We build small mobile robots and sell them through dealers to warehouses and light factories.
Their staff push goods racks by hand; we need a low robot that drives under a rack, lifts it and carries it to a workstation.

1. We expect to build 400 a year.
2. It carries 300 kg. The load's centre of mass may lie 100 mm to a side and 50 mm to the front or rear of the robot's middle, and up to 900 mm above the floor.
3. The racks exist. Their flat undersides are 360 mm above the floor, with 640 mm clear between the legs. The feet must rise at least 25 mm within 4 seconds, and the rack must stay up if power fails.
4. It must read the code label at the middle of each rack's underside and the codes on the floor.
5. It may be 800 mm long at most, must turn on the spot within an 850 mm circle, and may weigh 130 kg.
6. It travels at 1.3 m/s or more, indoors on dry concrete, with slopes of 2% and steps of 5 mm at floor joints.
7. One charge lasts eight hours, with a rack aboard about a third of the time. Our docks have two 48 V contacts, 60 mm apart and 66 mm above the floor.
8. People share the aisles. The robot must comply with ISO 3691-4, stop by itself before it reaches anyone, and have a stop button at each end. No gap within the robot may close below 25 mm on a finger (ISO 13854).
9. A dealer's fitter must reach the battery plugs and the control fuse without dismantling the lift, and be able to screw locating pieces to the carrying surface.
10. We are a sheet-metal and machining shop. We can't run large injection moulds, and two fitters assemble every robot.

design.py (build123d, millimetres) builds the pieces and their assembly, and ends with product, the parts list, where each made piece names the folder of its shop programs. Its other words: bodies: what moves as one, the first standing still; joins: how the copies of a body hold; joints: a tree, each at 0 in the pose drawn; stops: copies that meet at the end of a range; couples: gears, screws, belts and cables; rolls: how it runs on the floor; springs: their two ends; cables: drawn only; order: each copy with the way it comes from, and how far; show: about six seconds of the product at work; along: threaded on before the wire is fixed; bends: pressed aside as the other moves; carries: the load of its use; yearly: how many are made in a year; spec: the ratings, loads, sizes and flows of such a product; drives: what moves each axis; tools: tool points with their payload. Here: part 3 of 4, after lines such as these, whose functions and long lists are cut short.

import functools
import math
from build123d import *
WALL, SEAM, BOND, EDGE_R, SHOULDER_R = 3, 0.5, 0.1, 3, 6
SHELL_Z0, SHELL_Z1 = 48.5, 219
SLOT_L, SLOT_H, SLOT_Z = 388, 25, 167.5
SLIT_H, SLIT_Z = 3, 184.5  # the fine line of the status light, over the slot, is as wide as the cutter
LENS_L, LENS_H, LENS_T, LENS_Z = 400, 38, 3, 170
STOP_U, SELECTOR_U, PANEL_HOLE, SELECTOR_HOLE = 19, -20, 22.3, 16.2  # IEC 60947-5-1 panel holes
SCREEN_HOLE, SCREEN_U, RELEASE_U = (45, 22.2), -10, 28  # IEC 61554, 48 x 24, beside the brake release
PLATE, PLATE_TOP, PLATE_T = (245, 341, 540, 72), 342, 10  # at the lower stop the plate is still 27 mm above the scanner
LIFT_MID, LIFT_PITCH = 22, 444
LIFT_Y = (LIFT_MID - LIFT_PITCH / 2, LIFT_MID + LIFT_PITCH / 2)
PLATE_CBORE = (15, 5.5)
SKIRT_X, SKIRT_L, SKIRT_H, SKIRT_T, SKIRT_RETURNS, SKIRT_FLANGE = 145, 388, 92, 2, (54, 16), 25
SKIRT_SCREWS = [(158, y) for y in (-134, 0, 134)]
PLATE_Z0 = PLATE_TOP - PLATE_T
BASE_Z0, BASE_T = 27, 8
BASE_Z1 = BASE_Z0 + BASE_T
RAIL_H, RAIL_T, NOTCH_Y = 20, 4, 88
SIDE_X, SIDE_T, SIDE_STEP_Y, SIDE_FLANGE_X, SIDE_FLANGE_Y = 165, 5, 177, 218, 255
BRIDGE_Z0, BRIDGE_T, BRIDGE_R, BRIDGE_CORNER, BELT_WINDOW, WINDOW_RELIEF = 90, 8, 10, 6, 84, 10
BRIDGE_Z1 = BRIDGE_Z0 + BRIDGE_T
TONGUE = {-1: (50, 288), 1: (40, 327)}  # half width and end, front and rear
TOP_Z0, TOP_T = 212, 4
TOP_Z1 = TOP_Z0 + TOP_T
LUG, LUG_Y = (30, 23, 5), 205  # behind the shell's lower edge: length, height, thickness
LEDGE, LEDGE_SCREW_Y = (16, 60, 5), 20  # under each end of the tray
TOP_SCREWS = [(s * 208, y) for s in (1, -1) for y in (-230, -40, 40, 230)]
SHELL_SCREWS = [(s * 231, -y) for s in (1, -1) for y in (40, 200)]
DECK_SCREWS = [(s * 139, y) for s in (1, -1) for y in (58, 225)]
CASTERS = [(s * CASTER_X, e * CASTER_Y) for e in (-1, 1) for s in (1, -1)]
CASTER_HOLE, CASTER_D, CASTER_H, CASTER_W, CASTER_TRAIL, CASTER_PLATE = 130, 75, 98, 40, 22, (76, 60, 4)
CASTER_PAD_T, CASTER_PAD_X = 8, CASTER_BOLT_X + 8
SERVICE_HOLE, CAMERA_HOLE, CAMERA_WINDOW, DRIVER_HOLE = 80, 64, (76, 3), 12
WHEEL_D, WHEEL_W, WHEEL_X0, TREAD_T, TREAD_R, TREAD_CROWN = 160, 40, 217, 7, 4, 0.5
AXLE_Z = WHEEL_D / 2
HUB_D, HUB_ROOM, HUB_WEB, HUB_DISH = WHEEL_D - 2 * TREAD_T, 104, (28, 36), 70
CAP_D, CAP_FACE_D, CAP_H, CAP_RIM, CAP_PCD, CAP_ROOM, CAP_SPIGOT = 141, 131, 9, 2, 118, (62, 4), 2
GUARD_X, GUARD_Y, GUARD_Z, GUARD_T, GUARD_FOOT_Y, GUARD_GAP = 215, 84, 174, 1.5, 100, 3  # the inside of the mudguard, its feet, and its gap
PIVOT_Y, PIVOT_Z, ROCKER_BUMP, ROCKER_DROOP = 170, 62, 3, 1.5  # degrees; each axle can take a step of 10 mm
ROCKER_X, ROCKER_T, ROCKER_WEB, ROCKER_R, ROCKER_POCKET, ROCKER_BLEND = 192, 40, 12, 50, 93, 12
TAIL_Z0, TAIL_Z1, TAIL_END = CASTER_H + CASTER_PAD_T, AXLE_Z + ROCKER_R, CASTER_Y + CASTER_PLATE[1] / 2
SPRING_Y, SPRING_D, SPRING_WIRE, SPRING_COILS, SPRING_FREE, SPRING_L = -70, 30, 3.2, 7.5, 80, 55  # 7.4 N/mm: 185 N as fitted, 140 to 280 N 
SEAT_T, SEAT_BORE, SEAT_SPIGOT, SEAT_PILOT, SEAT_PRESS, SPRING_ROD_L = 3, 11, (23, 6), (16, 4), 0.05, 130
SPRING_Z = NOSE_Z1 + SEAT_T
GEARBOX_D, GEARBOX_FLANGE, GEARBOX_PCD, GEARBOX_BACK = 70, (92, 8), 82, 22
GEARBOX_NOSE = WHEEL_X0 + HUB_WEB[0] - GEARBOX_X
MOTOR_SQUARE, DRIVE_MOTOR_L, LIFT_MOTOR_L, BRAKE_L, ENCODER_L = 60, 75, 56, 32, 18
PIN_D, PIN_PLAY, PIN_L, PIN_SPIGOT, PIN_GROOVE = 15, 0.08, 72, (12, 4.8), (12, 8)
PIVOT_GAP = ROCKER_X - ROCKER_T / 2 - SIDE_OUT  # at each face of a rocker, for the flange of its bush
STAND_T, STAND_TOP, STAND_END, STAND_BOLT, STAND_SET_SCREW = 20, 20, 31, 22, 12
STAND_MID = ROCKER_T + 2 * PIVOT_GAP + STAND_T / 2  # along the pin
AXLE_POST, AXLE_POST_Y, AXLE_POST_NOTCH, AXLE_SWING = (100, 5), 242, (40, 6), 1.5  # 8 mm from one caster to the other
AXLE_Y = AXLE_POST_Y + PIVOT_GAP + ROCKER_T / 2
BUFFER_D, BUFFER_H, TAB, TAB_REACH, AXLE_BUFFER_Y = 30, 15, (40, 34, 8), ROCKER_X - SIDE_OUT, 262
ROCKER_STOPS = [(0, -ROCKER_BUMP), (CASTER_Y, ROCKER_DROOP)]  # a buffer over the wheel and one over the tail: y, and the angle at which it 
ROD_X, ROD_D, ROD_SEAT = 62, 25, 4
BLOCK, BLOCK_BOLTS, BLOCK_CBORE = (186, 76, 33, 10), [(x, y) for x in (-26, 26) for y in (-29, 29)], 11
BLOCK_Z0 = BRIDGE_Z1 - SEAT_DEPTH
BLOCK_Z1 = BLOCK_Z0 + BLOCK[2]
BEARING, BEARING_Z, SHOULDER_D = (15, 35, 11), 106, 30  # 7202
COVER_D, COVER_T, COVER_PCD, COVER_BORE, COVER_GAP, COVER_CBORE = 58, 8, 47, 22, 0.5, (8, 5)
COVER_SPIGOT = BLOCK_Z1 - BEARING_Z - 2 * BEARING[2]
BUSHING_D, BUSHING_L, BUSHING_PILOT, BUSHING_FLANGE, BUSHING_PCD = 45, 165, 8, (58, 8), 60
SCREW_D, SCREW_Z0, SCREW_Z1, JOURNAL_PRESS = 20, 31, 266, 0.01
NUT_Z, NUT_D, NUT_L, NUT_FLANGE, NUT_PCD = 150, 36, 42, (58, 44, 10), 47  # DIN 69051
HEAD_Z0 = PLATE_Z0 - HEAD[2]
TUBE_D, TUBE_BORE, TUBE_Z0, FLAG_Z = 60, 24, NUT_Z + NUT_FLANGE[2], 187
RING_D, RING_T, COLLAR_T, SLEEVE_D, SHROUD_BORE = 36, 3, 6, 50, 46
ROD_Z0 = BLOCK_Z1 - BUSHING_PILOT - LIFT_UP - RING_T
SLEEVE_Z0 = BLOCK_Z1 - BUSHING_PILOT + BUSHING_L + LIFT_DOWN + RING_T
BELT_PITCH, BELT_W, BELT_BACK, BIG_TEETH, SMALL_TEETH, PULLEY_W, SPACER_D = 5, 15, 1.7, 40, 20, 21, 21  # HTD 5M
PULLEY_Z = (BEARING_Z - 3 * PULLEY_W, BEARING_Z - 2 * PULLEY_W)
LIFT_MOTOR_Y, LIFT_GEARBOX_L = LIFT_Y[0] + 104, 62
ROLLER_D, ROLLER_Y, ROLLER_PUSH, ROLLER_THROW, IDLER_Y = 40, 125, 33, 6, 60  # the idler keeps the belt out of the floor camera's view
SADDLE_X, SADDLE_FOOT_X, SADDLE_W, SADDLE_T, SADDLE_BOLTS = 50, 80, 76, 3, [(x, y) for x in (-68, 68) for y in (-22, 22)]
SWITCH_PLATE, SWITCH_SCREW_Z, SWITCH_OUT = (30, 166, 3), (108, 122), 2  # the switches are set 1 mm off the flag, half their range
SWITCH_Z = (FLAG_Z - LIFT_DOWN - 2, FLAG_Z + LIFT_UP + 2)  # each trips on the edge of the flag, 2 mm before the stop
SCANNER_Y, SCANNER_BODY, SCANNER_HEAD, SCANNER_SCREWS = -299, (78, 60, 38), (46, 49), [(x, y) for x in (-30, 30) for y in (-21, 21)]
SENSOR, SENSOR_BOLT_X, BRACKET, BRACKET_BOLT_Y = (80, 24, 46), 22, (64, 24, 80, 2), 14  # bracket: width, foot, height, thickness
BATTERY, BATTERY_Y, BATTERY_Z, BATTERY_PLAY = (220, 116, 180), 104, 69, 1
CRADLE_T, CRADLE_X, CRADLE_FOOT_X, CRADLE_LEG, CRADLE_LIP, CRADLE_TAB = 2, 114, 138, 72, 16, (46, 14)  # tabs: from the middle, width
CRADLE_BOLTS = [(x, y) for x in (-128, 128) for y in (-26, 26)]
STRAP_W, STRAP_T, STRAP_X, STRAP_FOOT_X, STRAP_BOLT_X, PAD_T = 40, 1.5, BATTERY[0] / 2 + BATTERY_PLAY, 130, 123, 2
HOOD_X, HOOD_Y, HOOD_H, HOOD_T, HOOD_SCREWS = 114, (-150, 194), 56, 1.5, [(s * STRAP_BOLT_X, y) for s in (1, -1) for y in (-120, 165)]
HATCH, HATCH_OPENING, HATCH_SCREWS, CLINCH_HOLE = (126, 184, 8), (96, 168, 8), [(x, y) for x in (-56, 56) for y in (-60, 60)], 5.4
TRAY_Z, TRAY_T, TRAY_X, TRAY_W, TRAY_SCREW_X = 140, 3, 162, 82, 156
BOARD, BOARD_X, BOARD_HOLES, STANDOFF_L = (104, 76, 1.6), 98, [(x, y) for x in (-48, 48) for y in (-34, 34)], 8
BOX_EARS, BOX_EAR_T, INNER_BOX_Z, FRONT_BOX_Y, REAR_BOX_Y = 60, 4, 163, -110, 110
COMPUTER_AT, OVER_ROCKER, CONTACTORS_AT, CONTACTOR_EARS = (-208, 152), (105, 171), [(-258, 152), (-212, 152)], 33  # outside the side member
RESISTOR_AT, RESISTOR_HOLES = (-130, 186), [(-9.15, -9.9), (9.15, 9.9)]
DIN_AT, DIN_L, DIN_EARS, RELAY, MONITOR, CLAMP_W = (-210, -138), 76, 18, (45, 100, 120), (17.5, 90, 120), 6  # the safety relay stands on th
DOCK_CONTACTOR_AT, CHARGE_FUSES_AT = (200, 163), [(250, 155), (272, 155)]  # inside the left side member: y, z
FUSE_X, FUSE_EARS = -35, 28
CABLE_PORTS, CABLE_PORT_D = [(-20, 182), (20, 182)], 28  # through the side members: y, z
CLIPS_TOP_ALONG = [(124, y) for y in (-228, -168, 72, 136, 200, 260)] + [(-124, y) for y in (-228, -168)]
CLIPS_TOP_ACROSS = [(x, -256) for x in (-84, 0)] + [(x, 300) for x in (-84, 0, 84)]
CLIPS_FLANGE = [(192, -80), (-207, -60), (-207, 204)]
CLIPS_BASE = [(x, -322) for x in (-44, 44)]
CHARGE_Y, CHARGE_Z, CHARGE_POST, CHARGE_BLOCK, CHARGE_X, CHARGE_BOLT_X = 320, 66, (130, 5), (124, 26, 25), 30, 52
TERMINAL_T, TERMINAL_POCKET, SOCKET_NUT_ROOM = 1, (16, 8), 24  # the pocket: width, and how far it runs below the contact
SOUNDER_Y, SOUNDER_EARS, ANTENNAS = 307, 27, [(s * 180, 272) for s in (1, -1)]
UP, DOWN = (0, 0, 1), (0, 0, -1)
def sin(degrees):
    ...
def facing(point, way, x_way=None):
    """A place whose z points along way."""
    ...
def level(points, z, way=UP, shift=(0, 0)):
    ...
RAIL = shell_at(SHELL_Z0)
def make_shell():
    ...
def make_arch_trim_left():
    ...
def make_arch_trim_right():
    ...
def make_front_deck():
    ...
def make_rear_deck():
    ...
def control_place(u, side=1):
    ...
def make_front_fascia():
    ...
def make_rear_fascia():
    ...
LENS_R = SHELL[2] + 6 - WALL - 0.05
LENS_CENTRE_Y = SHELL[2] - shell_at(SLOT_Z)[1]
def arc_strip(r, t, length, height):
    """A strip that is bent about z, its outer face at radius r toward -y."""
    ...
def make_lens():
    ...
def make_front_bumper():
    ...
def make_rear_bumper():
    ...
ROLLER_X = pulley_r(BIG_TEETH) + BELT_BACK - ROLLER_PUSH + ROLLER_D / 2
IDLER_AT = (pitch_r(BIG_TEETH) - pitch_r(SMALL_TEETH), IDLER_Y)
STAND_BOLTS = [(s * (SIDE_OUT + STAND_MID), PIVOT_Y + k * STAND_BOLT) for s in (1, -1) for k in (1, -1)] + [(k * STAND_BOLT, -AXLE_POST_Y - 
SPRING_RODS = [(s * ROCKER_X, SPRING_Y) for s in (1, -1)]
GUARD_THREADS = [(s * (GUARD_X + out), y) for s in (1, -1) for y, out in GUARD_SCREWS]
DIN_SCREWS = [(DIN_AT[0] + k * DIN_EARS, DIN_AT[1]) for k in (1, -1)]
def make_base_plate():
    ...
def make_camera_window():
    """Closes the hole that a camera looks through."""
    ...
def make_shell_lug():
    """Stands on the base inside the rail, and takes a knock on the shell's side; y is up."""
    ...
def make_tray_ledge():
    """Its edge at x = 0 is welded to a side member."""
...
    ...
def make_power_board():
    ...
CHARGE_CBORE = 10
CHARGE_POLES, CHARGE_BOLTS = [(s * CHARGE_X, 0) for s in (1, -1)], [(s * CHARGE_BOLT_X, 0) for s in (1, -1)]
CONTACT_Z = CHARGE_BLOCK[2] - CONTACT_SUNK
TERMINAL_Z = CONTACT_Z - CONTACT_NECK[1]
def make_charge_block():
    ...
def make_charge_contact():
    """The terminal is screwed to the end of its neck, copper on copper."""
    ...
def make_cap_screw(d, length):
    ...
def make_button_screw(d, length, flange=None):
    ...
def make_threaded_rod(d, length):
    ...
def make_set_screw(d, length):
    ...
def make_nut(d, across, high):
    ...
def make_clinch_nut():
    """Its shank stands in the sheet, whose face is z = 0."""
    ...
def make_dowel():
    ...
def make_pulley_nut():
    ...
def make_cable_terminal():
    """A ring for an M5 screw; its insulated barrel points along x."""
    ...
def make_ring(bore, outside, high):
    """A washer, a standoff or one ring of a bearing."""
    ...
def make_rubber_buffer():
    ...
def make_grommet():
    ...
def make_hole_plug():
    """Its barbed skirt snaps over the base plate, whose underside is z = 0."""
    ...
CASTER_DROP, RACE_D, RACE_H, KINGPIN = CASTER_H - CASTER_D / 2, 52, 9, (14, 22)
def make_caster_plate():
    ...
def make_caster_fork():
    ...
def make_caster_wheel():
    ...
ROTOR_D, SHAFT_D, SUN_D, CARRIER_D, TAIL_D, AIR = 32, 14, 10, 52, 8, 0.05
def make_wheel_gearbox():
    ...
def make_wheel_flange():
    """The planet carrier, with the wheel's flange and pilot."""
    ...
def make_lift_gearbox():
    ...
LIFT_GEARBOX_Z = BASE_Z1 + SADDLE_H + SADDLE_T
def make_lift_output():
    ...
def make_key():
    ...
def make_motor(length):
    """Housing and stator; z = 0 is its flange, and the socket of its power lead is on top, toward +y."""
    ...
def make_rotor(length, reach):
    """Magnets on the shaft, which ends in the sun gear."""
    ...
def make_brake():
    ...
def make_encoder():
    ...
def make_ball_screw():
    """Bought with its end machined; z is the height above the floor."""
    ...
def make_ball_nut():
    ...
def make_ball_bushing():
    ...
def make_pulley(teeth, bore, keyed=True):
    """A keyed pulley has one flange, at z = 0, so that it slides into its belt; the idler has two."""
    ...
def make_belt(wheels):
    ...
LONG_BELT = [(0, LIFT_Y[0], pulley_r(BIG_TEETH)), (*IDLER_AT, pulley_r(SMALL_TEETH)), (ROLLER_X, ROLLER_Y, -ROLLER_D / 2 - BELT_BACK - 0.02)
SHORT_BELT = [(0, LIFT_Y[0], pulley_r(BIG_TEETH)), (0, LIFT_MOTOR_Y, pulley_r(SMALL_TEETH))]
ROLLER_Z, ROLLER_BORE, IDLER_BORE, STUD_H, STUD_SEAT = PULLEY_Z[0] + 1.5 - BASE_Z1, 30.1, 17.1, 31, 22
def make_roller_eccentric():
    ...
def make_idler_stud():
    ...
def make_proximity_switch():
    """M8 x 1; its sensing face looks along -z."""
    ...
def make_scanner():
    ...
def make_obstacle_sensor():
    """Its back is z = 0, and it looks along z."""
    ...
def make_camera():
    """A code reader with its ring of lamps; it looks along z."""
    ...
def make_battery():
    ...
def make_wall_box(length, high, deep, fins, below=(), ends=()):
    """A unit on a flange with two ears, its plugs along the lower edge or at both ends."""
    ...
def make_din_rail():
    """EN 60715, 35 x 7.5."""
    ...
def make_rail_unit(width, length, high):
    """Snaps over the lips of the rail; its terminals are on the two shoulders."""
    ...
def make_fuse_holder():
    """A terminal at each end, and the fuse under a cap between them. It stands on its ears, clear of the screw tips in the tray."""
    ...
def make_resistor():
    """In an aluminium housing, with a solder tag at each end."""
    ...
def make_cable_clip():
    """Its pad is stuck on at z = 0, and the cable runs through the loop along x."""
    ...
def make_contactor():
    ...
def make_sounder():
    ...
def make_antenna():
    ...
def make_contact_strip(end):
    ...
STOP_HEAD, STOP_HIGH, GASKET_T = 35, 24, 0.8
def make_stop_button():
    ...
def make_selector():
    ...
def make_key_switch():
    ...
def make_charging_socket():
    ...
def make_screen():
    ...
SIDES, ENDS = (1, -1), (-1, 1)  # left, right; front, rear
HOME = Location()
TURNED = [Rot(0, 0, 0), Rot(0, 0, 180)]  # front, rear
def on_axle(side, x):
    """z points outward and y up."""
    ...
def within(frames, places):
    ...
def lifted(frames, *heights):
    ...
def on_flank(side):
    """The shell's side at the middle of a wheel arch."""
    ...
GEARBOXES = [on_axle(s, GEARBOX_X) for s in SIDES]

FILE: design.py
MOTORS = lifted(GEARBOXES, -GEARBOX_BACK)
WHEELS = [on_axle(s, WHEEL_X0) for s in SIDES]
ROCKERS = [facing((s * ROCKER_X - ROCKER_T / 2, 0, AXLE_Z), (1, 0, 0), (0, 1, 0)) for s in SIDES]
PIVOTS = [on_web(s, [(PIVOT_Y, PIVOT_Z)])[0] for s in SIDES] + [facing((0, -AXLE_POST_Y, PIVOT_Z), (0, -1, 0), (1, 0, 0))]  # left, right, front
STANDS = lifted(PIVOTS, STAND_MID - STAND_T / 2)
FRONT_AXLE = PIVOTS[2] * Pos(0, 0, PIVOT_GAP)
BUFFERS = [Pos(s * ROCKER_X, y, TAIL_Z1 + (y - PIVOT_Y) * sin(angle) + BUFFER_H) * turn for s, turn in zip(SIDES, TURNED) for y, angle in ROCKER_STOPS]
BUFFERS += [Pos(s * (SIDE_X - TAB_REACH), -AXLE_BUFFER_Y, TAIL_Z1 + BUFFER_H) * turn for s, turn in zip(SIDES, TURNED[::-1])]
SPRINGS = level(SPRING_RODS, SPRING_Z)
GUARDS = [Pos(s * GUARD_X, 0, BASE_Z1) * Rot(0, 0, -90 * s) for s in SIDES]
CASTER_TOPS = level(CASTERS, CASTER_H)
PADS = [place * turn for place, turn in zip(CASTER_TOPS[2:], TURNED)]
AXLE_PADS = [CASTER_TOPS[0], CASTER_TOPS[1] * Pos(0, 0, CASTER_PAD_T) * Rot(0, 180, 0)]


def under_axle(points, z):
    """Places for screws that go up into each pad of the front axle."""
    return [place * screw for s, place in zip(SIDES, CASTER_TOPS) for screw in level([(s * x, y) for x, y in points], z, DOWN)]


MODULES = [Pos(0, y, 0) for y in LIFT_Y]
RODS = within(MODULES, level(ROD_PLACES, 0))

LIFT_GEARBOX = facing((0, LIFT_MOTOR_Y, LIFT_GEARBOX_Z), DOWN, (1, 0, 0)) * Rot(0, 0, 180)
LIFT_MOTOR = LIFT_GEARBOX * Pos(0, 0, -LIFT_GEARBOX_L)
SWITCH_FACE = facing((0, LIFT_Y[1] - BLOCK[1] / 2, BRIDGE_Z1), (0, -1, 0), (1, 0, 0))
SWITCHES = within([SWITCH_FACE], level([(0, z - BRIDGE_Z1) for z in SWITCH_Z], SWITCH_PLATE[2]))
CHARGE_FACE = facing((0, CHARGE_Y, CHARGE_Z), (0, 1, 0), (1, 0, 0))
CHARGE_BACK = CHARGE_FACE * Pos(0, 0, CHARGE_POST[1])
DRIVERS = [on_web(s, [(y, INNER_BOX_Z)], SIDE_X, -1)[0] for s, y in ((1, FRONT_BOX_Y), (-1, FRONT_BOX_Y), (-1, REAR_BOX_Y))]  # left, right, lift
CONVERTER = on_web(1, [(REAR_BOX_Y, INNER_BOX_Z)], SIDE_X, -1)[0]
COMPUTER, (RADIO, CHOPPER) = on_web(1, [COMPUTER_AT])[0], (on_web(s, [OVER_ROCKER])[0] for s in SIDES)
BOXES = DRIVERS + [CONVERTER, COMPUTER, RADIO, CHOPPER]
DIN_RAIL = Pos(*DIN_AT, BASE_Z1)
CONTACTORS = on_web(-1, CONTACTORS_AT) + on_web(1, [DOCK_CONTACTOR_AT], SIDE_X, -1)
FUSES = [Pos(FUSE_X, 0, TRAY_Z + TRAY_T)] + on_web(1, CHARGE_FUSES_AT, SIDE_X, -1)  # converter, dock, socket
RESISTOR = on_web(-1, [RESISTOR_AT])[0]
SENSOR_FOOT = Pos(0, -TONGUE[-1][1], BRIDGE_Z1)
HATCH_Z = TOP_Z1 + HOOD_H + HOOD_T
TERMINALS = within([CHARGE_BACK], [facing((x, y, TERMINAL_Z), DOWN, (0, -1, 0)) for x, y in CHARGE_POLES])
ALONG = [Rot(0, 0, 90)]
FLANGE_CLIPS = within(level(CLIPS_FLANGE, TOP_Z0 - SIDE_T, DOWN), ALONG)
CLIPS = {"Top plate-1": within(level(CLIPS_TOP_ALONG, TOP_Z0, DOWN), ALONG) + level(CLIPS_TOP_ACROSS, TOP_Z0, DOWN), "Left side member-1": FLANGE_CLIPS[:1], "Right side member-1": FLANGE_CLIPS[1:],
         "Base plate-1": level(CLIPS_BASE, BASE_Z1)}
CAMERAS = [Pos(0, 0, TRAY_Z + TRAY_T) * Rot(0, 0, -90), facing((0, 0, TRAY_Z), DOWN, (1, 0, 0))]  # rack, floor
BOARD_Z = TRAY_Z + STANDOFF_L
SKIRTS = [Pos(0, LIFT_MID, PLATE_Z0) * turn for turn in TURNED]
STOPS = within(TURNED, [control_place(STOP_U)])
SELECTORS = within(TURNED, [control_place(SELECTOR_U)]) + [TURNED[1] * control_place(RELEASE_U, -1)]  # power, reset, and the key switch of the brake release
SCREEN = TURNED[1] * control_place(SCREEN_U, -1)
LENSES = within(TURNED, [Pos(0, LENS_CENTRE_Y, LENS_Z)])
EARS = level([(k * BOX_EARS, 0) for k in SIDES], BOX_EAR_T)
DRIVE_REACH, LIFT_REACH = GEARBOX_BACK + 10, LIFT_GEARBOX_L - 28

if __name__ == "__main__":
    cap, button = make_cap_screw, make_button_screw

    def copies(piece, places):
        return [place * piece for place in places]

    assembly = Compound(children=[
        HOME * make_base_plate(),  # Base plate-1
        *copies(make_skirt_rail(), TURNED),  # Skirt rail
        HOME * make_front_bridge(),  # Front bridge-1
        HOME * make_rear_bridge(),  # Rear bridge-1
        CHARGE_FACE * make_charge_post(),  # Charge post-1
        HOME * make_left_side_member(),  # Left side member-1
        HOME * make_right_side_member(),  # Right side member-1
        *copies(make_buffer_tab(), BUFFERS),  # Buffer tab
        *copies(make_tray_ledge(), within(TURNED, [Pos(SIDE_X, 0, TRAY_Z - LEDGE[2])])),  # Tray ledge
        *copies(make_shell_lug(), [place for s in SIDES for place in on_web(s, [(e * LUG_Y, BASE_Z1) for e in ENDS], RAIL[0] - RAIL_T - LUG[2])]),  # Shell lug
        PIVOTS[2] * Pos(0, 0, -AXLE_POST[1]) * make_axle_post(),  # Axle post-1
        HOME * make_top_plate(),  # Top plate-1
        *copies(cap(5, 10), level(TOP_SCREWS, TOP_Z1)),  # Top plate screw
        *copies(make_camera_window(), lifted([HOME], BASE_Z1, HATCH_Z - CAMERA_WINDOW[1])),  # Camera window
        *copies(make_hole_plug(), lifted(MODULES, BASE_Z0)),  # Hole plug

        *copies(make_caster_plate(), CASTER_TOPS),  # Caster plate
        *copies(make_caster_fork(), CASTER_TOPS),  # Caster fork
        *copies(make_caster_wheel(), within(CASTER_TOPS, [facing((0, CASTER_TRAIL, -CASTER_DROP), (1, 0, 0))])),  # Caster wheel
        *copies(cap(8, 12), within(PADS, level(PAD_THREADS, -CASTER_PLATE[2], DOWN)) + under_axle(AXLE_PAD_THREADS, -CASTER_PLATE[2])),  # Caster screw
        *copies(make_caster_pad(), PADS),  # Caster pad
        *copies(cap(8, 30), within(PADS, level(PAD_BOLTS[2:], 0, DOWN) + level(PAD_BOLTS[:2], -CASTER_PLATE[2], DOWN))),  # Pad screw
        FRONT_AXLE * make_front_axle(),  # Front axle-1
        *copies(make_axle_pad(), AXLE_PADS),  # Axle pad
        *copies(cap(8, 30), under_axle(AXLE_PAD_BOLTS[:2], 0) + under_axle(AXLE_PAD_BOLTS[2:], -CASTER_PLATE[2])),  # Axle screw

        *copies(make_pivot_pin(), PIVOTS),  # Pivot pin
        *copies(make_rocker(), ROCKERS),  # Rocker
        *copies(make_pivot_bush(), within(PIVOTS, level([(0, 0)], PIVOT_GAP) + level([(0, 0)], PIVOT_GAP + ROCKER_T, DOWN))),  # Pivot bush
        *copies(make_pivot_stand(), STANDS),  # Pivot stand
        *copies(cap(8, 55), level(STAND_BOLTS, BASE_Z1 + STAND_H)),  # Stand screw
        *copies(make_set_screw(6, STAND_SET_SCREW), within(PIVOTS, [facing((0, PIN_GROOVE[0] / 2 + STAND_SET_SCREW, STAND_MID), (0, 1, 0))])),  # Pin set screw
        *copies(make_wheel_spring(), SPRINGS),  # Wheel spring
        *copies(make_spring_seat(), within(SPRINGS, level([(0, 0)], -SEAT_T) + level([(0, 0)], SPRING_L + SEAT_T, DOWN))),  # Spring seat
        *copies(make_threaded_rod(8, SPRING_ROD_L), level(SPRING_RODS, BASE_Z0 + SPRING_ROD_L)),  # Spring rod
        *copies(make_ring(8.4, 16, 1.6), lifted(SPRINGS, SPRING_L + SEAT_T + SEAT_PILOT[1])),  # Spring washer
        *copies(make_nut(8, 13, 9.2), lifted(SPRINGS, SPRING_L + SEAT_T + SEAT_PILOT[1] + 1.6)),  # Spring nut
        *copies(make_mudguard(), GUARDS),  # Mudguard
        *copies(button(4, 8), level(GUARD_THREADS, BASE_Z1 + GUARD_T)),  # Mudguard screw
        *copies(make_rubber_buffer(), within(BUFFERS, level([(0, 0)], 0, DOWN))),  # Rubber buffer
        *copies(make_wheel_gearbox(), GEARBOXES),  # Wheel gearbox
        *copies(make_wheel_flange(), GEARBOXES),  # Wheel gearbox output
        *copies(make_motor(DRIVE_MOTOR_L), MOTORS),  # Drive motor stator
        *copies(make_rotor(DRIVE_MOTOR_L, DRIVE_REACH), MOTORS),  # Drive motor rotor
        *copies(make_brake(), lifted(MOTORS, -DRIVE_MOTOR_L)),  # Drive brake
        *copies(make_encoder(), lifted(MOTORS, -DRIVE_MOTOR_L - BRAKE_L)),  # Drive encoder
        *copies(cap(5, 20), within(GEARBOXES, level(GEARBOX_BOLTS, -GEARBOX_FLANGE[1], DOWN))),  # Gearbox screw
        *copies(make_wheel_hub(), WHEELS),  # Wheel hub
        *copies(make_tread(), WHEELS),  # Tread
        *copies(cap(6, 16), within(WHEELS, level(FLANGE_BOLTS, HUB_WEB[1]))),  # Wheel screw
        *copies(make_wheel_cap(), lifted(WHEELS, WHEEL_W)),  # Wheel cap
        *copies(cap(4, 16), within(WHEELS, level(CAP_SCREWS, WHEEL_W + CAP_H))),  # Cap screw

        *copies(make_dowel(), [place for e in ENDS for place in dowel_places(e, BRIDGE_Z0)]),  # Dowel
        *copies(make_lift_block(), lifted(MODULES, BLOCK_Z0)),  # Lift block
        *copies(cap(8, 30), within(MODULES, level(BLOCK_BOLTS, BLOCK_Z1 - BLOCK_CBORE))),  # Block screw
        *copies(make_ring(21.5, BEARING[1], BEARING[2]), lifted(MODULES, BEARING_Z, BEARING_Z + BEARING[2])),  # Screw bearing outer ring
        *copies(make_ring(BEARING[0], 21.4, BEARING[2]), lifted(MODULES, BEARING_Z, BEARING_Z + BEARING[2])),  # Screw bearing inner ring
        *copies(make_bearing_cover(), lifted(MODULES, BLOCK_Z1 - COVER_SPIGOT)),  # Bearing cover
        *copies(cap(4, 35), within(MODULES, level(COVER_SCREWS, BLOCK_Z0 + COVER_CBORE[1], DOWN))),  # Bearing cover screw
        *copies(make_ball_screw(), MODULES),  # Ball screw
        *copies(make_ball_nut(), lifted(MODULES, NUT_Z)),  # Ball nut
        *copies(cap(6, 25), within(MODULES, level(NUT_BOLTS, NUT_Z, DOWN))),  # Ball nut screw
        *copies(make_push_tube(), lifted(MODULES, TUBE_Z0)),  # Push tube
        *copies(make_ball_bushing(), lifted(RODS, BLOCK_Z1)),  # Ball bushing
        *copies(cap(6, 20), within(MODULES, level(BUSHING_BOLTS, BLOCK_Z1 + BUSHING_FLANGE[1]))),  # Bushing screw
        *copies(make_guide_rod(), lifted(RODS, ROD_Z0)),  # Guide rod
        *copies(make_stop_collar(), lifted(RODS, ROD_Z0 - COLLAR_T)),  # Stop collar
        *copies(button(10, 20), within(RODS, level([(0, 0)], ROD_Z0 - COLLAR_T, DOWN))),  # Collar screw
        *copies(make_buffer_ring(), lifted(RODS, ROD_Z0) + lifted(RODS, SLEEVE_Z0 - RING_T)),  # Buffer ring
        *copies(make_stop_sleeve(), within(RODS, [Pos(0, 0, SLEEVE_Z0) * Rot(0, 0, 90)])),  # Stop sleeve
        *copies(make_set_screw(4, 12), within(RODS, [facing((0, ROD_D / 2 + 12, SLEEVE_Z0 + SLEEVE_L / 2), (0, 1, 0))])),  # Sleeve set screw
        *copies(make_lift_head(), lifted(MODULES, HEAD_Z0)),  # Lift head
        *copies(cap(10, 25), lifted(RODS, PLATE_Z0 - HEAD_CBORE[10])),  # Rod screw
        *copies(cap(6, 25), within(MODULES, level(NUT_BOLTS, PLATE_Z0 - HEAD_CBORE[6]))),  # Tube screw
        *copies(make_pulley_spacer(), lifted(MODULES, BEARING_Z - PULLEY_W) + lifted(MODULES[1:], PULLEY_Z[1])),  # Pulley spacer
        *copies(make_pulley(BIG_TEETH, BEARING[0]), lifted(MODULES, PULLEY_Z[0]) + lifted(MODULES[:1], PULLEY_Z[1])),  # Screw pulley
        *copies(make_key(), within(lifted(MODULES, PULLEY_Z[0]) + lifted(MODULES[:1], PULLEY_Z[1]), [Pos(BEARING[0] / 2 - 3, 0, PULLEY_W / 2)])),  # Key
        *copies(make_ring(13, 24, 2.5), lifted(MODULES, PULLEY_Z[0] - 2.5)),  # Pulley washer
        *copies(make_pulley_nut(), lifted(MODULES, PULLEY_Z[0] - 10.5)),  # Pulley nut
        Pos(0, LIFT_MOTOR_Y, BASE_Z1) * make_motor_saddle(),  # Motor saddle-1
        *copies(cap(6, 12), level(SADDLE_BOLTS, BASE_Z1 + SADDLE_T + 1.6, shift=(0, LIFT_MOTOR_Y))),  # Saddle screw
        *copies(make_ring(6.4, 12, 1.6), level(SADDLE_BOLTS, BASE_Z1 + SADDLE_T, shift=(0, LIFT_MOTOR_Y))),  # Saddle washer
        LIFT_GEARBOX * make_lift_gearbox(),  # Lift gearbox-1
        LIFT_GEARBOX * make_lift_output(),  # Lift gearbox output-1
        LIFT_MOTOR * make_motor(LIFT_MOTOR_L),  # Lift motor stator-1
        LIFT_MOTOR * make_rotor(LIFT_MOTOR_L, LIFT_REACH),  # Lift motor rotor-1
        LIFT_MOTOR * Pos(0, 0, -LIFT_MOTOR_L) * make_brake(),  # Lift brake-1
        LIFT_MOTOR * Pos(0, 0, -LIFT_MOTOR_L - BRAKE_L) * make_encoder(),  # Lift encoder-1
        *copies(cap(5, 12), within([LIFT_GEARBOX], level(SERVO_BOLTS, SADDLE_T))),  # Lift gearbox screw
        LIFT_GEARBOX * Pos(0, 0, LIFT_GEARBOX_Z - PULLEY_Z[1] - PULLEY_W) * make_pulley(SMALL_TEETH, SHAFT_D),  # Motor pulley-1
        LIFT_GEARBOX * Pos(SHAFT_D / 2 - 3, 0, LIFT_GEARBOX_Z - PULLEY_Z[1] - PULLEY_W / 2) * make_key(),  # Key-4
        Pos(0, LIFT_MOTOR_Y, PULLEY_Z[1] - 1.6) * make_ring(6.4, 18, 1.6),  # Motor pulley washer-1
        facing((0, LIFT_MOTOR_Y, PULLEY_Z[1] - 1.6), DOWN) * cap(6, 12),  # Motor pulley screw-1
        Pos(0, 0, PULLEY_Z[0] + (PULLEY_W - BELT_W) / 2) * make_belt(LONG_BELT),  # Long belt-1
        Pos(0, 0, PULLEY_Z[1] + (PULLEY_W - BELT_W) / 2) * make_belt(SHORT_BELT),  # Short belt-1
        Pos(ROLLER_X, ROLLER_Y, BASE_Z1) * make_roller_eccentric(),  # Tension roller eccentric-1
        Pos(ROLLER_X, ROLLER_Y, BASE_Z1 + ROLLER_Z) * make_ring(ROLLER_BORE, ROLLER_D, 18),  # Tension roller-1
        Pos(ROLLER_X, ROLLER_Y + ROLLER_THROW, BASE_Z1 + STUD_SEAT) * cap(8, 30),  # Roller screw-1
        Pos(*IDLER_AT, BASE_Z1) * make_idler_stud(),  # Idler stud-1
        Pos(*IDLER_AT, PULLEY_Z[0]) * make_pulley(SMALL_TEETH, IDLER_BORE, keyed=False),  # Idler-1
        Pos(*IDLER_AT, BASE_Z1 + STUD_SEAT) * cap(6, 30),  # Idler screw-1
        SWITCH_FACE * make_switch_plate(),  # Switch plate-1
        *copies(cap(4, 10), within([SWITCH_FACE], level([(0, z - BRIDGE_Z1) for z in SWITCH_SCREW_Z], SWITCH_PLATE[2]))),  # Switch plate screw
        *copies(make_proximity_switch(), SWITCHES),  # Limit switch
        *copies(make_nut(8, 13, 4), SWITCHES),  # Limit switch nut
        facing((0, LIFT_Y[1] - TUBE_D / 2, FLAG_Z), (0, -1, 0)) * cap(5, 10),  # Flag screw-1
        Pos(0, 0, PLATE_Z0) * make_lifting_plate(),  # Lifting plate-1
        *copies(button(8, 20), level(HEAD_BOLTS, PLATE_TOP - PLATE_CBORE[1])),  # Plate screw
        *copies(make_lift_skirt(), SKIRTS),  # Lift skirt
        *copies(make_skirt_lip(), SKIRTS),  # Skirt lip
        *copies(button(5, 10), within(SKIRTS, level(SKIRT_SCREWS, -SKIRT_T, DOWN))),  # Skirt screw

        Pos(0, BATTERY_Y, BASE_Z1) * make_battery_cradle(),  # Battery cradle-1
        *copies(cap(5, 10), level(CRADLE_BOLTS, BASE_Z1 + CRADLE_T, shift=(0, BATTERY_Y))),  # Cradle screw
        Pos(0, BATTERY_Y, BATTERY_Z) * make_battery(),  # Battery-1
        Pos(0, BATTERY_Y, TOP_Z1) * make_battery_strap(),  # Battery strap-1
        Pos(0, BATTERY_Y, BATTERY_Z + BATTERY[2] - 1) * make_strap_pad(),  # Strap pad-1
        *copies(cap(4, 6), level(STRAP_SCREWS, TOP_Z1 + STRAP_T)),  # Strap screw
        Pos(0, 0, TOP_Z1) * make_well_cover(),  # Well cover-1
        *copies(cap(4, 6), level(HOOD_SCREWS, TOP_Z1 + HOOD_T)),  # Well cover screw
        *copies(make_clinch_nut(), level(HATCH_SCREWS, HATCH_Z - HOOD_T, DOWN)),  # Clinch nut
        Pos(0, 0, HATCH_Z) * make_service_hatch(),  # Service hatch-1
        *copies(button(4, 8), level(HATCH_SCREWS, HATCH_Z + HOOD_T)),  # Hatch screw
        Pos(0, 0, TRAY_Z) * make_electronics_tray(),  # Electronics tray-1
        *copies(cap(4, 8), level(TRAY_SCREWS, TRAY_Z + TRAY_T)),  # Tray screw
        *copies(make_grommet(), [place for s in SIDES for place in on_web(s, CABLE_PORTS)]),  # Grommet
        *copies(make_cable_clip(), sum(CLIPS.values(), [])),  # Cable clip
        *copies(make_ring(3, 4.2, STANDOFF_L), level(STANDOFFS, TRAY_Z)),  # Standoff
        Pos(BOARD_X, 0, BOARD_Z) * make_controller_board(),  # Controller board-1
        Pos(-BOARD_X, 0, BOARD_Z) * make_power_board(),  # Power board-1
        *copies(cap(3, 6), level(STANDOFFS, BOARD_Z + BOARD[2])),  # Board screw
        *copies(make_camera(), CAMERAS),  # Code camera
        *copies(cap(3, 6), within(CAMERAS, level(CAMERA_SCREWS[-1], 3))),  # Camera screw
        *copies(make_wall_box(104, 76, 34, 7, below=(-27, -9, 9, 27), ends=(12, 30)), DRIVERS),  # Servo driver
        CONVERTER * make_wall_box(100, 64, 30, 9, below=(-30, 30)),  # Converter-1
        COMPUTER * make_wall_box(104, 76, 42, 9, ends=(-30, -14, 14, 30)),  # Navigation computer-1
        RADIO * make_wall_box(100, 58, 26, 0, ends=(-16, 16)),  # Radio-1
        CHOPPER * make_wall_box(100, 58, 40, 9, ends=(12,)),  # Brake chopper-1
        *copies(cap(4, 8), within(BOXES, EARS)),  # Unit screw
        DIN_RAIL * make_din_rail(),  # DIN rail-1
        *copies(cap(4, 8), level(DIN_SCREWS, BASE_Z1 + 1)),  # DIN rail screw
        DIN_RAIL * Pos(-MONITOR[0] / 2, 0, 0) * make_rail_unit(*RELAY),  # Safety relay-1
        DIN_RAIL * Pos(RELAY[0] / 2, 0, 0) * make_rail_unit(*MONITOR),  # Speed monitor-1
        *copies(make_rail_unit(CLAMP_W, 48, 36), [DIN_RAIL * Pos(k * (RELAY[0] + MONITOR[0] + CLAMP_W) / 2, 0, 0) for k in SIDES]),  # Rail end clamp
        FUSES[0] * make_fuse_holder(),  # Fuse holder-1
        FUSES[1] * make_fuse_holder(),  # Dock fuse holder-1
        FUSES[2] * make_fuse_holder(),  # Socket fuse holder-1
        *copies(cap(3, 6), within(FUSES, level([(0, k * FUSE_EARS) for k in SIDES], 3))),  # Fuse holder screw
        RESISTOR * make_resistor(),  # Precharge resistor-1
        *copies(cap(3, 6), within([RESISTOR], level(RESISTOR_HOLES, 2.4))),  # Resistor screw
        *copies(make_contactor(), CONTACTORS),  # Contactor
        *copies(cap(4, 8), within(CONTACTORS, level([(0, k * CONTACTOR_EARS) for k in SIDES], 3))),  # Contactor screw
        Pos(0, SOUNDER_Y, BRIDGE_Z1) * make_sounder(),  # Sounder-1
        *copies(cap(4, 10), level(bridge_threads(1)[4], BRIDGE_Z1 + 3)),  # Sounder screw
        *copies(make_antenna(), level(ANTENNAS, TOP_Z1)),  # Antenna
        Pos(0, SCANNER_Y, TOP_Z1) * make_scanner(),  # Laser scanner-1
        *copies(cap(4, 10), level(SCANNER_SCREWS, TOP_Z0, DOWN, (0, SCANNER_Y))),  # Scanner screw
        SENSOR_FOOT * make_sensor_bracket(),  # Sensor bracket-1
        SENSOR_FOOT * facing((0, 0, SLOT_Z - BRIDGE_Z1), (0, -1, 0), (1, 0, 0)) * make_obstacle_sensor(),  # Obstacle sensor-1
        *copies(cap(4, 8), within([SENSOR_FOOT], SENSOR_BOLTS) + level(bridge_threads(-1)[4], BRIDGE_Z1 + BRACKET[3])),  # Sensor screw
        CHARGE_BACK * make_charge_block(),  # Charge block-1
        *copies(cap(5, 20), within([CHARGE_BACK], level(CHARGE_BOLTS, CHARGE_BLOCK[2] - CHARGE_CBORE))),  # Charge block screw
        *copies(make_charge_contact(), within([CHARGE_BACK], level(CHARGE_POLES, CONTACT_Z))),  # Charge contact
        *copies(make_cable_terminal(), TERMINALS),  # Cable terminal
        *copies(make_ring(5.3, 10, 1), lifted(TERMINALS, TERMINAL_T)),  # Terminal washer

        *copies(cap(5, 10), lifted(TERMINALS, TERMINAL_T + 1)),  # Terminal screw
        CHARGE_BACK * Pos(0, 0, CHARGE_BLOCK[2]) * make_charging_socket(),  # Charging socket-1
        CHARGE_FACE * make_nut(16, 19, CHARGE_POST[1]),  # Charging socket nut-1

        *copies(make_shell(), TURNED),  # Shell
        *copies(button(4, 8, 9.4), within(TURNED, level(SHELL_SCREWS, SHELL_Z1))),  # Shell screw
        *copies(make_arch_trim_left(), [on_flank(s) for s in SIDES]),  # Arch trim left
        *copies(make_arch_trim_right(), [on_flank(s) for s in SIDES]),  # Arch trim right
        TURNED[0] * make_front_fascia(),  # Front fascia-1
        TURNED[1] * make_rear_fascia(),  # Rear fascia-1
        *copies(make_lens(), LENSES),  # Lens
        *copies(arc_strip(LENS_R - LENS_T - 0.1, 4, SLOT_L - 20, 8), lifted(LENSES, SLIT_Z - LENS_Z)),  # Light strip
        *copies(make_stop_button(), STOPS),  # Stop button
        *copies(make_ring(22, 28, 1), lifted(STOPS, GASKET_T - 1)),  # Stop button gasket
        *copies(make_ring(16, 20, 1), lifted(SELECTORS, GASKET_T - 1)),  # Selector gasket
        *copies(make_nut(22, 26, 6), lifted(STOPS, -WALL - 6)),  # Stop button nut
        *copies(make_selector(), SELECTORS[:2]),  # Selector
        SELECTORS[2] * make_key_switch(),  # Release key switch-1
        *copies(make_nut(16, 19, 5), lifted(SELECTORS, -WALL - 5)),  # Selector nut
        SCREEN * make_screen(),  # Screen-1
        TURNED[0] * make_front_deck(),  # Front deck-1
        TURNED[1] * make_rear_deck(),  # Rear deck-1
        *copies(button(4, 8, 9.4), within(TURNED, level([(x, -y) for x, y in DECK_SCREWS], TOP_Z1 + WALL))),  # Deck screw
        TURNED[0] * make_front_bumper(),  # Front bumper-1
        TURNED[1] * make_rear_bumper(),  # Rear bumper-1
        TURNED[0] * make_contact_strip(-1),  # Front contact strip-1
        TURNED[1] * make_contact_strip(1),  # Rear contact strip-1
    ])


# ======== Product
def named(piece, *numbers):
    return [f"{piece}-{n}" for n in numbers]


def run(piece, count, batch=0):
    """One batch of a piece's copies."""
    return named(piece, *range(batch * count + 1, (batch + 1) * count + 1))


def put(names, way, travel):
    return {"put": [names] if isinstance(names, str) else names, "from": list(way), "travel": travel}


def put_by(names, *path):
    return {"put": [names] if isinstance(names, str) else names, "path": [list(move) for move in path]}


def first(*names):
    return {"put": list(names)}


def group(name, *steps):
    return {"group": name, "steps": list(steps)}


def made(piece, material, finish, **more):
    return {piece: {"folder": piece.lower().replace(" ", "_"), "material": material, "finish": finish, **more}}


def bought(piece, name, finish=None, grams=None, **more):
    return {piece: {"bought": name, **({"finish": finish} if finish else {}), **({"grams": grams} if grams else {}), **more}}


def thread(male, d, pitch, z0, z1, at=((0, 0),)):
    return [{"male": male, "d": d, "pitch": pitch, "from": [x, y, z0], "to": [x, y, z1]} for x, y in at]


def outward(place):
    return [round(v, 4) for v in Plane(place).z_dir]


S235, DC01, ALLOY, FREE_STEEL = "mild steel S235", "steel DC01", "aluminium 6061-T6", "free-cutting steel 11SMnPb30"
BLACK, GLOSS = "#1c1c1e paint", "#1c1c1e plastic"
WHEEL_RATIO, LIFT_RATIO = 15, 5
DRIVE_UNIT = "servo gearmotor 48 V 400 W 1.27 N m 3000 rpm with sin/cos safety encoder, 24 V brake 1.3 N m and planetary wheel gearbox 15:1"
LIFT_UNIT = "servo gearmotor 48 V 200 W 0.64 N m 3000 rpm with encoder, 24 V brake 1.3 N m and planetary gearbox 5:1"
CASTER, BALL_SCREW, TENSIONER = "swivel caster 75 x 40 mm polyurethane 250 kg", "ball screw 2005 with flanged nut and machined end", "belt tension roller 40 mm with eccentric"
ANGULAR_BEARING, IDLER = "angular contact ball bearing 7202 15x35x11", "toothed idler HTD 5M 20 teeth with ball bearings and stud"
SCREWS = {"Top plate screw": "ISO4762 M5x10", "Caster screw": "ISO4762 M8x12", "Pad screw": "ISO4762 M8x30", "Axle screw": "ISO4762 M8x30", "Stand screw": "ISO4762 M8x55", "Gearbox screw": "ISO4762 M5x20",
          "Wheel screw": "ISO4762 M6x16", "Block screw": "ISO4762 M8x30", "Bearing cover screw": "ISO4762 M4x35", "Ball nut screw": "ISO4762 M6x25", "Bushing screw": "ISO4762 M6x20",
          "Collar screw": "ISO7380 M10x20", "Sleeve set screw": "ISO4026 M4x12", "Rod screw": "ISO4762 M10x25", "Tube screw": "ISO4762 M6x25", "Saddle screw": "ISO4762 M6x12",
          "Lift gearbox screw": "ISO4762 M5x12", "Roller screw": "ISO4762 M8x30", "Motor pulley screw": "ISO4762 M6x12", "Switch plate screw": "ISO4762 M4x10", "Flag screw": "ISO4762 M5x10", "Cradle screw": "ISO4762 M5x10",
          "Strap screw": "ISO4762 M4x6", "Well cover screw": "ISO4762 M4x6", "Tray screw": "ISO4762 M4x8", "Resistor screw": "ISO4762 M3x6", "Board screw": "ISO4762 M3x6", "Camera screw": "ISO4762 M3x6", "Unit screw": "ISO4762 M4x8", "DIN rail screw": "ISO4762 M4x8",
          "Contactor screw": "ISO4762 M4x8", "Sounder screw": "ISO4762 M4x10", "Scanner screw": "ISO4762 M4x10", "Charge block screw": "ISO4762 M5x20",
          "Idler screw": "ISO4762 M6x30", "Fuse holder screw": "ISO4762 M3x6", "Sensor screw": "ISO4762 M4x8", "Pin set screw": "ISO4026 M6x12", "Spring rod": "ROD M8x130", "Mudguard screw": "ISO7380 M4x8",
          "Terminal screw": "ISO4762 M5x10"}
BLACK_SCREWS = {"Cap screw": "ISO4762 M4x16", "Plate screw": "ISO7380 M8x20", "Skirt screw": "ISO7380 M5x10", "Hatch screw": "ISO7380 M4x8"}
FITTINGS = {"Dowel": "ISO2338 6x16", "Clinch nut": "CLINCH M4", "Spring washer": "ISO7089 M8", "Spring nut": "ISO7040 M8", "Pulley washer": "ISO7089 M12", "Saddle washer": "ISO7089 M6",
            "Limit switch nut": "ISO4035 M8x1", "Terminal washer": "ISO7089 M5", "Standoff": "STANDOFF M3x8"}
# The robot shakes, so screws come with a pre-applied lock. On the covers it is a nylon patch, which doesn't crack ABS, and they are tightened to 0.4 N m.
LOCKED, COVER_SCREW = " with thread lock", "flanged button head screw M4x8 with nylon patch"

pieces = {
    **made("Base plate", S235, BLACK), **made("Skirt rail", S235, BLACK), **made("Front bridge", S235, BLACK), **made("Rear bridge", S235, BLACK), **made("Charge post", S235, BLACK),
    **made("Left side member", S235, BLACK), **made("Right side member", S235, BLACK), **made("Buffer tab", S235, BLACK), **made("Top plate", S235, BLACK),
    **made("Tray ledge", S235, BLACK), **made("Shell lug", S235, BLACK), **made("Axle post", S235, BLACK), **made("Well cover", DC01, BLACK), **made("Service hatch", DC01, BLACK),
    **made("Rocker", ALLOY, BLACK), **made("Pivot bush", "phosphor bronze", "bronze"), **made("Pivot stand", ALLOY, "aluminium"),
    **made("Pivot pin", "alloy steel 42CrMo4", "blackened steel"), **made("Front axle", ALLOY, "aluminium"), **made("Axle pad", S235, "zinc steel"),
    **made("Wheel spring", "spring steel", "zinc steel"), **made("Spring seat", FREE_STEEL, "blackened steel"), **made("Mudguard", DC01, BLACK),
    **made("Caster pad", S235, "zinc steel"), **made("Sensor bracket", DC01, "zinc steel"), **made("Skirt lip", "rubber EPDM", "black rubber"),
    **made("Wheel hub", ALLOY, BLACK), **made("Tread", "TPU", "#2a2a2c plastic"), **made("Wheel cap", ALLOY, BLACK),
    **made("Lift block", ALLOY, "aluminium"), **made("Bearing cover", ALLOY, "aluminium"), **made("Pulley spacer", FREE_STEEL, "blackened steel"), **made("Push tube", ALLOY, BLACK),
    **made("Guide rod", "hardened shaft steel", "blackened steel"), **made("Stop collar", S235, "zinc steel"), **made("Stop sleeve", ALLOY, BLACK), **made("Buffer ring", "rubber NBR", "black rubber"),
    **made("Lift head", ALLOY, BLACK), **made("Lifting plate", ALLOY, "#58585a paint"), **made("Lift skirt", DC01, BLACK), **made("Motor saddle", S235, "zinc steel"),
    **made("Switch plate", S235, "zinc steel"), **made("Battery cradle", DC01, "zinc steel"), **made("Battery strap", DC01, BLACK), **made("Strap pad", "foam", "black rubber"),
    **made("Electronics tray", DC01, BLACK), **made("Controller board", "FR4", "green plastic"), **made("Power board", "FR4", "green plastic"),
    **made("Charge block", "acetal (POM)", GLOSS), **made("Charge contact", "copper", "copper"),
    **made("Shell", "ABS", "#ff7f1e plastic"), **made("Arch trim left", "ABS", GLOSS), **made("Arch trim right", "ABS", GLOSS), **made("Front fascia", "ABS", GLOSS), **made("Rear fascia", "ABS", GLOSS),
    **made("Front deck", "ABS", GLOSS), **made("Rear deck", "ABS", GLOSS), **made("Lens", "acrylic", "#2c302e plastic"),
    **made("Camera window", "acrylic", "clear"), **made("Front bumper", "rubber EPDM", "black rubber"), **made("Rear bumper", "rubber EPDM", "black rubber"),
    **{piece: {"bought": name + LOCKED} for piece, name in SCREWS.items()}, **{piece: {"bought": name + LOCKED, "finish": "blackened steel"} for piece, name in BLACK_SCREWS.items()},
    **{piece: {"bought": name} for piece, name in FITTINGS.items()},
    **bought("Shell screw", COVER_SCREW, "blackened steel", 1.4, threads=thread(True, 4, 0.7, 0, -8)), **bought("Deck screw", COVER_SCREW, "blackened steel", 1.4, threads=thread(True, 4, 0.7, 0, -8)),
    **bought("Pulley nut", "ball screw lock nut RN12, M12x1, with its set screw", "blackened steel", 14, threads=thread(False, 12, 1, 0, 8)),
    **bought("Cable terminal", "insulated ring terminal M5 for 6 mm2", "copper", 3, material="copper"), **bought("Rail end clamp", "DIN rail end clamp", "grey plastic", 8),
    **bought("Cable clip", "self-adhesive cable clip 16 x 15 with latch", GLOSS, 1, material="PA6"), **bought("Precharge resistor", "aluminium-housed resistor 22 ohm 25 W", "aluminium", 14),
    **bought("Grommet", "cable grommet 22 x 28 x 5", "black rubber", 4, material="rubber"), **bought("Hole plug", "snap-in hole plug 80 mm", GLOSS, 14, material="PA6"),
    **bought("Caster plate", CASTER, "zinc steel", 230), **bought("Caster fork", CASTER, "zinc steel", 330), **bought("Caster wheel", CASTER, "#2a2a2c plastic", 520),
    **bought("Rubber buffer", "rubber buffer 30 x 15, 70 Shore A, 600 N/mm, with M8 stud", "black rubber", 25, material="rubber", threads=thread(True, 8, 1.25, 0, -TAB[2])),
    **bought("Wheel gearbox", DRIVE_UNIT, "blackened steel", 1100), **bought("Wheel gearbox output", DRIVE_UNIT, "steel", 900, threads=thread(False, 6, 1, GEARBOX_NOSE, GEARBOX_NOSE - 12, FLANGE_BOLTS)),
    **bought("Drive motor stator", DRIVE_UNIT, BLACK, 950), **bought("Drive motor rotor", DRIVE_UNIT, "steel", 380), **bought("Drive brake", DRIVE_UNIT, "aluminium", 450), **bought("Drive encoder", DRIVE_UNIT, GLOSS, 80),
    **bought("Lift gearbox", LIFT_UNIT, "aluminium", 650, threads=thread(False, 5, 0.8, 0, -11, SERVO_BOLTS)),
    **bought("Lift gearbox output", LIFT_UNIT, "steel", 250, threads=thread(False, 6, 1, LIFT_GEARBOX_Z - PULLEY_Z[1] - 0.5, LIFT_GEARBOX_Z - PULLEY_Z[1] - 14.5)),
    **bought("Motor pulley washer", "large washer ISO 7093 M6", "zinc steel", 3),
    **bought("Lift motor stator", LIFT_UNIT, BLACK, 680), **bought("Lift motor rotor", LIFT_UNIT, "steel", 260), **bought("Lift brake", LIFT_UNIT, BLACK, 450), **bought("Lift encoder", LIFT_UNIT, GLOSS, 80),
    **bought("Screw bearing outer ring", ANGULAR_BEARING, "steel", 30), **bought("Screw bearing inner ring", ANGULAR_BEARING, "steel", 15),
    **bought("Ball screw", BALL_SCREW, "steel", 450, threads=thread(True, 12, 1, PULLEY_Z[0] + 1, SCREW_Z0)), **bought("Ball nut", BALL_SCREW, "steel", 300),
    **bought("Ball bushing", "triple-length linear ball bushing 25x45x165 with square pilot flange and wipers", "blackened steel", 1100), **bought("Key", "parallel key DIN 6885 5x5x16", "steel", 3),
    **bought("Screw pulley", "timing pulley HTD 5M 40 teeth for 15 mm belt, one flange, keyed bore 15", "aluminium", 160), **bought("Motor pulley", "timing pulley HTD 5M 20 teeth for 15 mm belt, one flange, keyed bore 14", "aluminium", 35),
    **bought("Long belt", "toothed belt HTD 5M 1100 x 15", "black rubber", 65, material="rubber"), **bought("Short belt", "toothed belt HTD 5M 360 x 15", "black rubber", 22, material="rubber"),
    **bought("Tension roller eccentric", TENSIONER, "zinc steel", 150), **bought("Tension roller", TENSIONER, "steel", 75), **bought("Idler stud", IDLER, "zinc steel", 50), **bought("Idler", IDLER, "aluminium", 35),
    **bought("Limit switch", "inductive proximity switch M8 24 V, range 2 mm", "nickel", 8, threads=thread(True, 8, 1, 20, -4)),
    **bought("Battery", "LiFePO4 battery 48 V 20 Ah with BMS protection that wakes on a charger's voltage, key input, 40 A fuse, thermistor and all three sockets at the front", BLACK, 10500),
    **bought("Code camera", "code reading camera with polarised ring light 24 V 5 W", BLACK, 190), **bought("Servo driver", "servo driver 48 V 12 A, 36 A peak, CANopen, with quick-stop input, encoder output, safe torque off and a safe brake output on its own 24 V feed", BLACK, 380),
    **bought("Converter", "DC-DC converter 48 V to 24 V 150 W", "aluminium", 350), **bought("Navigation computer", "fanless computer 24 V 15 W with Ethernet switch and inertial sensor", BLACK, 620),
    **bought("Radio", "WLAN client 24 V 4 W", "grey plastic", 220), **bought("Antenna", "adhesive WLAN puck antenna", GLOSS, 15), **bought("DIN rail", "DIN rail 35 x 7.5, 76 long", "zinc steel", 25),
    **bought("Safety relay", "configurable safety relay 24 V, 20 inputs, 6 safe outputs 6 A, 6 signal outputs, CANopen, DIN rail clip", "yellow plastic", 380),
    **bought("Speed monitor", "safe speed module of the safety relay 24 V, two sin/cos encoders, SS1, SLS, direction and standstill", "yellow plastic", 130),
    **bought("Fuse holder", "two-pole fuse holder with 5 A 58 V fuse", "grey plastic", 25), **bought("Dock fuse holder", "fuse holder with 25 A 58 V fuse", "grey plastic", 25),
    **bought("Socket fuse holder", "two-pole fuse holder with 10 A 58 V fuse", "grey plastic", 25),
    **bought("Brake chopper", "brake chopper 57 V with 2.2 ohm 100 W resistor and thermal cut-out", "aluminium", 360),
    **bought("Obstacle sensor", "time-of-flight obstacle sensor 24 V 3 W with field outputs, 8 switched fields and Ethernet", GLOSS, 120, threads=thread(False, 4, 0.7, 0, 8, [(s * SENSOR_BOLT_X, 0) for s in SIDES])),
    **bought("Charging socket", "touch-proof panel charging socket M16, two poles 60 V 10 A", GLOSS, 20, threads=thread(True, 16, 1, 0, -34)), **bought("Charging socket nut", "panel nut M16x1", GLOSS, 2, threads=thread(False, 16, 1, 0, 5)),
    **bought("Contactor", "DC contactor 48 V 50 A with mirror contact, coil 24 V with suppressor", GLOSS, 190), **bought("Sounder", "sounder 24 V 1 W", GLOSS, 30),
    **bought("Laser scanner", "2D safety laser scanner 24 V 4 W with field outputs and 8 switched fields", GLOSS, 260, threads=thread(False, 4, 0.7, 0, 9, SCANNER_SCREWS)),
    **bought("Light strip", "self-adhesive RGB LED strip 24 V 3 W", "white plastic", 22, material="silicone"),
    **bought("Stop button", "emergency stop button 22 mm, short body, two NC contacts", "#f5323c plastic", 45, threads=thread(True, 22, 1, 0, -20)),
    **bought("Stop button gasket", "panel gasket 22 x 28 x 1", "black rubber", 1, material="rubber"), **bought("Selector gasket", "panel gasket 16 x 20 x 1", "black rubber", 1, material="rubber"),
    **bought("Stop button nut", "panel nut M22x1", GLOSS, 3, threads=thread(False, 22, 1, 0, 6)),
    **bought("Selector", "selector switch 16 mm 24 V (front: power; rear: reset)", GLOSS, 15, threads=thread(True, 16, 1, 0, -16)),
    **bought("Release key switch", "key switch 16 mm 24 V, two NO contacts, key free only when off", GLOSS, 25, threads=thread(True, 16, 1, 0, -16)),
    **bought("Selector nut", "panel nut M16x1", GLOSS, 2, threads=thread(False, 16, 1, 0, 5)),
    **bought("Screen", "snap-in status display 48 x 24, 24 V 1 W", GLOSS, 30),
    **bought("Front contact strip", "ribbon switch 530 mm with 8k2 end resistor", "yellow plastic", 25, material="rubber"),
    **bought("Rear contact strip", "ribbon switch 470 mm with 8k2 end resistor", "yellow plastic", 20, material="rubber"),
}

bodies, joints, couples, drives, stops, springs, joins, order = {"frame": []}, [], [], [], [], [], [], []


def hinge(name, on, at, axis, members, **more):
    bodies[name] = members
    joints.append({"name": name, "type": "hinge", "on": on, "moves": name, "at": list(at), "axis": list(axis), **more})


# The frame is MAG welded in a jig, then milled, drilled, tapped and coated.
MEMBERS, BRIDGES = ["Left side member-1", "Right side member-1"], ["Front bridge-1", "Rear bridge-1"]
POSTS = ["Axle post-1", "Charge post-1"]
joins += [[piece, "Base plate-1", "weld"] for piece in MEMBERS + BRIDGES + POSTS + run("Skirt rail", 2) + run("Shell lug", 4)]
joins += [[member, piece, "weld"] for member in MEMBERS for piece in BRIDGES] + [[*pair, "weld"] for pair in zip(POSTS, BRIDGES)]
joins += [[piece, member, "weld"] for k, member in enumerate(MEMBERS) for piece in run("Buffer tab", 2, k) + named("Buffer tab", k + 5) + run("Tray ledge", 1, k)]
joins += [[dowel, piece, "press"] for k, piece in enumerate(BRIDGES) for dowel in run("Dowel", 2, k)]
order += [first("Base plate-1"), put(run("Skirt rail", 2) + POSTS, UP, 80), put(run("Shell lug", 4), UP, 40), put(BRIDGES, UP, 100), put(MEMBERS, UP, 200),
          put(run("Buffer tab", 2), (1, 0, 0), 100), put(run("Buffer tab", 2, 1), (-1, 0, 0), 100), put(run("Buffer tab", 2, 2), UP, 90), put(run("Tray ledge", 2), UP, 90), put(run("Dowel", 4), UP, 30)]

joins += [["Camera window-1", "Base plate-1", "glue"], ["Camera window-2", "Service hatch-1", "glue"]]
order += [put("Camera window-1", UP, 200)]


def caster(n, on):
    x, y = CASTERS[n - 1]
    hinge(f"caster swivel {n}", on, (x, y, CASTER_H - 10), UP, named("Caster fork", n))
    hinge(f"caster wheel {n}", f"caster swivel {n}", (x, y + CASTER_TRAIL, CASTER_D / 2), (1, 0, 0), named("Caster wheel", n))
    return put([f"Caster plate-{n}", f"Caster fork-{n}", f"Caster wheel-{n}"], DOWN, 110)


def pinned(k, way):
    """The pin goes in through its stand, and lines the stand up. While the stand is bolted down, a 2 mm feeler at the wheel holds a rocker parallel to its side member."""
    return [put(f"Pivot pin-{k + 1}", way, 120), put(run("Stand screw", 2, k), UP, 70), put(f"Pin set screw-{k + 1}", UP, 30)]


FORWARD, axle_bushes, axle_buffers = (0, -1, 0), run("Pivot bush", 2, 2), run("Rubber buffer", 2, 2)
front_caster_screws = named("Caster screw", *range(5, 11)) + run("Axle screw", 2, 2)
hinge("front axle", "frame", (0, -AXLE_Y, PIVOT_Z), (0, 1, 0), ["Front axle-1"] + axle_bushes + run("Axle pad", 2) + run("Caster plate", 2) + run("Axle screw", 4) + front_caster_screws, range=[-AXLE_SWING, AXLE_SWING])
stops += [{"joint": "front axle", "at": -s * AXLE_SWING, "between": [pad, member]} for s, pad, member in zip(SIDES, run("Axle pad", 2), MEMBERS)]
joins += [[bush, "Front axle-1", "press"] for bush in axle_bushes]
order += [put_by(axle_buffers, (0, 0, -10), (0, -100, 0)), group("front axle", first("Front axle-1"), put(axle_bushes[0], (0, 1, 0), 30), put(axle_bushes[1], FORWARD, 30)),
          put_by("@front axle", (0, -50, 0), (0, 0, 200)), put_by("Pivot stand-3", (0, -6, 0), (0, 0, 200)), *pinned(2, FORWARD),
          put("Axle pad-1", (1, 0, 0), 170), put("Axle pad-2", (-1, 0, 0), 170), put(run("Axle screw", 4), DOWN, 110), caster(1, "front axle"), caster(2, "front axle"), put(front_caster_screws, DOWN, 110)]

for k, (s, side) in enumerate(zip(SIDES, ("left", "right"))):
    one = lambda *names: [f"{name}-{k + 1}" for name in names]
    out, inward, axle = (s, 0, 0), (-s, 0, 0), (s * (WHEEL_X0 + WHEEL_W / 2), 0, AXLE_Z)
    fixed = one("Wheel gearbox", "Drive motor stator", "Drive brake", "Drive encoder")
    bushes, buffers, pad_screws, caster_screws, seats = run("Pivot bush", 2, k), run("Rubber buffer", 2, k), run("Pad screw", 4, k), run("Caster screw", 2, k), run("Spring seat", 2, k)
    tail = one("Caster pad") + named("Caster plate", k + 3) + pad_screws + caster_screws
    hinge(f"{side} rocker", "frame", (s * ROCKER_X, PIVOT_Y, PIVOT_Z), (1, 0, 0), one("Rocker") + bushes + seats[:1] + fixed + run("Gearbox screw", 6, k) + tail, range=[-ROCKER_BUMP, ROCKER_DROOP])
    hinge(f"{side} wheel", f"{side} rocker", axle, (1, 0, 0), one("Wheel gearbox output", "Wheel hub", "Tread", "Wheel cap") + run("Wheel screw", 6, k) + run("Cap screw", 6, k))
    hinge(f"{side} rotor", f"{side} rocker", (s * 120, 0, AXLE_Z), (1, 0, 0), one("Drive motor rotor"))
    couples.append({"follows": f"{side} rotor", "drive": f"{side} wheel", "ratio": WHEEL_RATIO, "between": one("Drive motor rotor", "Wheel gearbox output"), "unit": True})
    drives.append({"joint": f"{side} wheel", "by": one("Drive motor stator", "Drive motor rotor"), "rated": 18, "peak": 54, "speed": 1200, "brake": True})
    stops += [{"joint": f"{side} rocker", "at": at, "between": [*one("Rocker"), buffer]} for (_, at), buffer in zip(ROCKER_STOPS, buffers)]
    springs.append({"copy": f"Wheel spring-{k + 1}", "from": [f"{side} rocker", [*SPRING_RODS[k], SPRING_Z]], "to": ["frame", [*SPRING_RODS[k], SPRING_Z + SPRING_L]]})
    joins += [[piece, *one("Rocker"), "press"] for piece in bushes + seats[:1]] + [[*one("Tread", "Wheel hub"), "overmould"]]
    # The spring goes in at its free length. Its rod is screwed up through the base until it is flush, and the nut winds the spring down.
    order += [put_by(buffers, (0, 0, -10), (s * 100, 0, 0)),
              group(f"{side} drive", first(*one("Rocker")), put(bushes[0], inward, 30), put(bushes[1], out, 30), put(seats[0], UP, 90), put(fixed + one("Wheel gearbox output", "Drive motor rotor"), inward, 100),
                    put(run("Gearbox screw", 6, k), inward, 180)),
              put_by(f"@{side} drive", (s * 32, 0, 0), (0, 0, 10), (s * 230, 0, 0)), put_by(one("Pivot stand"), (0, 0, 30), (s * 60, 0, 0)), *pinned(k, out),
              put(one("Caster pad"), out, 150), put(pad_screws[:2], DOWN, 100), caster(k + 3, f"{side} rocker"), put(pad_screws[2:] + caster_screws, DOWN, 100),
              *(put_by(piece, (0, 0, 8), (s * 100, 0, 0)) for piece in one("Wheel spring") + seats[1:]), put(one("Spring rod"), DOWN, 140), put(one("Spring washer"), UP, 40), put(one("Spring nut"), UP, 40)]

# The charging switchgear goes in before the rear lift module, which would be in the driver's way.
order += [put(["Contactor-3", "Dock fuse holder-1", "Socket fuse holder-1"], (-1, 0, 0), 60), put(run("Contactor screw", 2, 2) + named("Fuse holder screw", 3, 4, 5, 6), (-1, 0, 0), 70)]
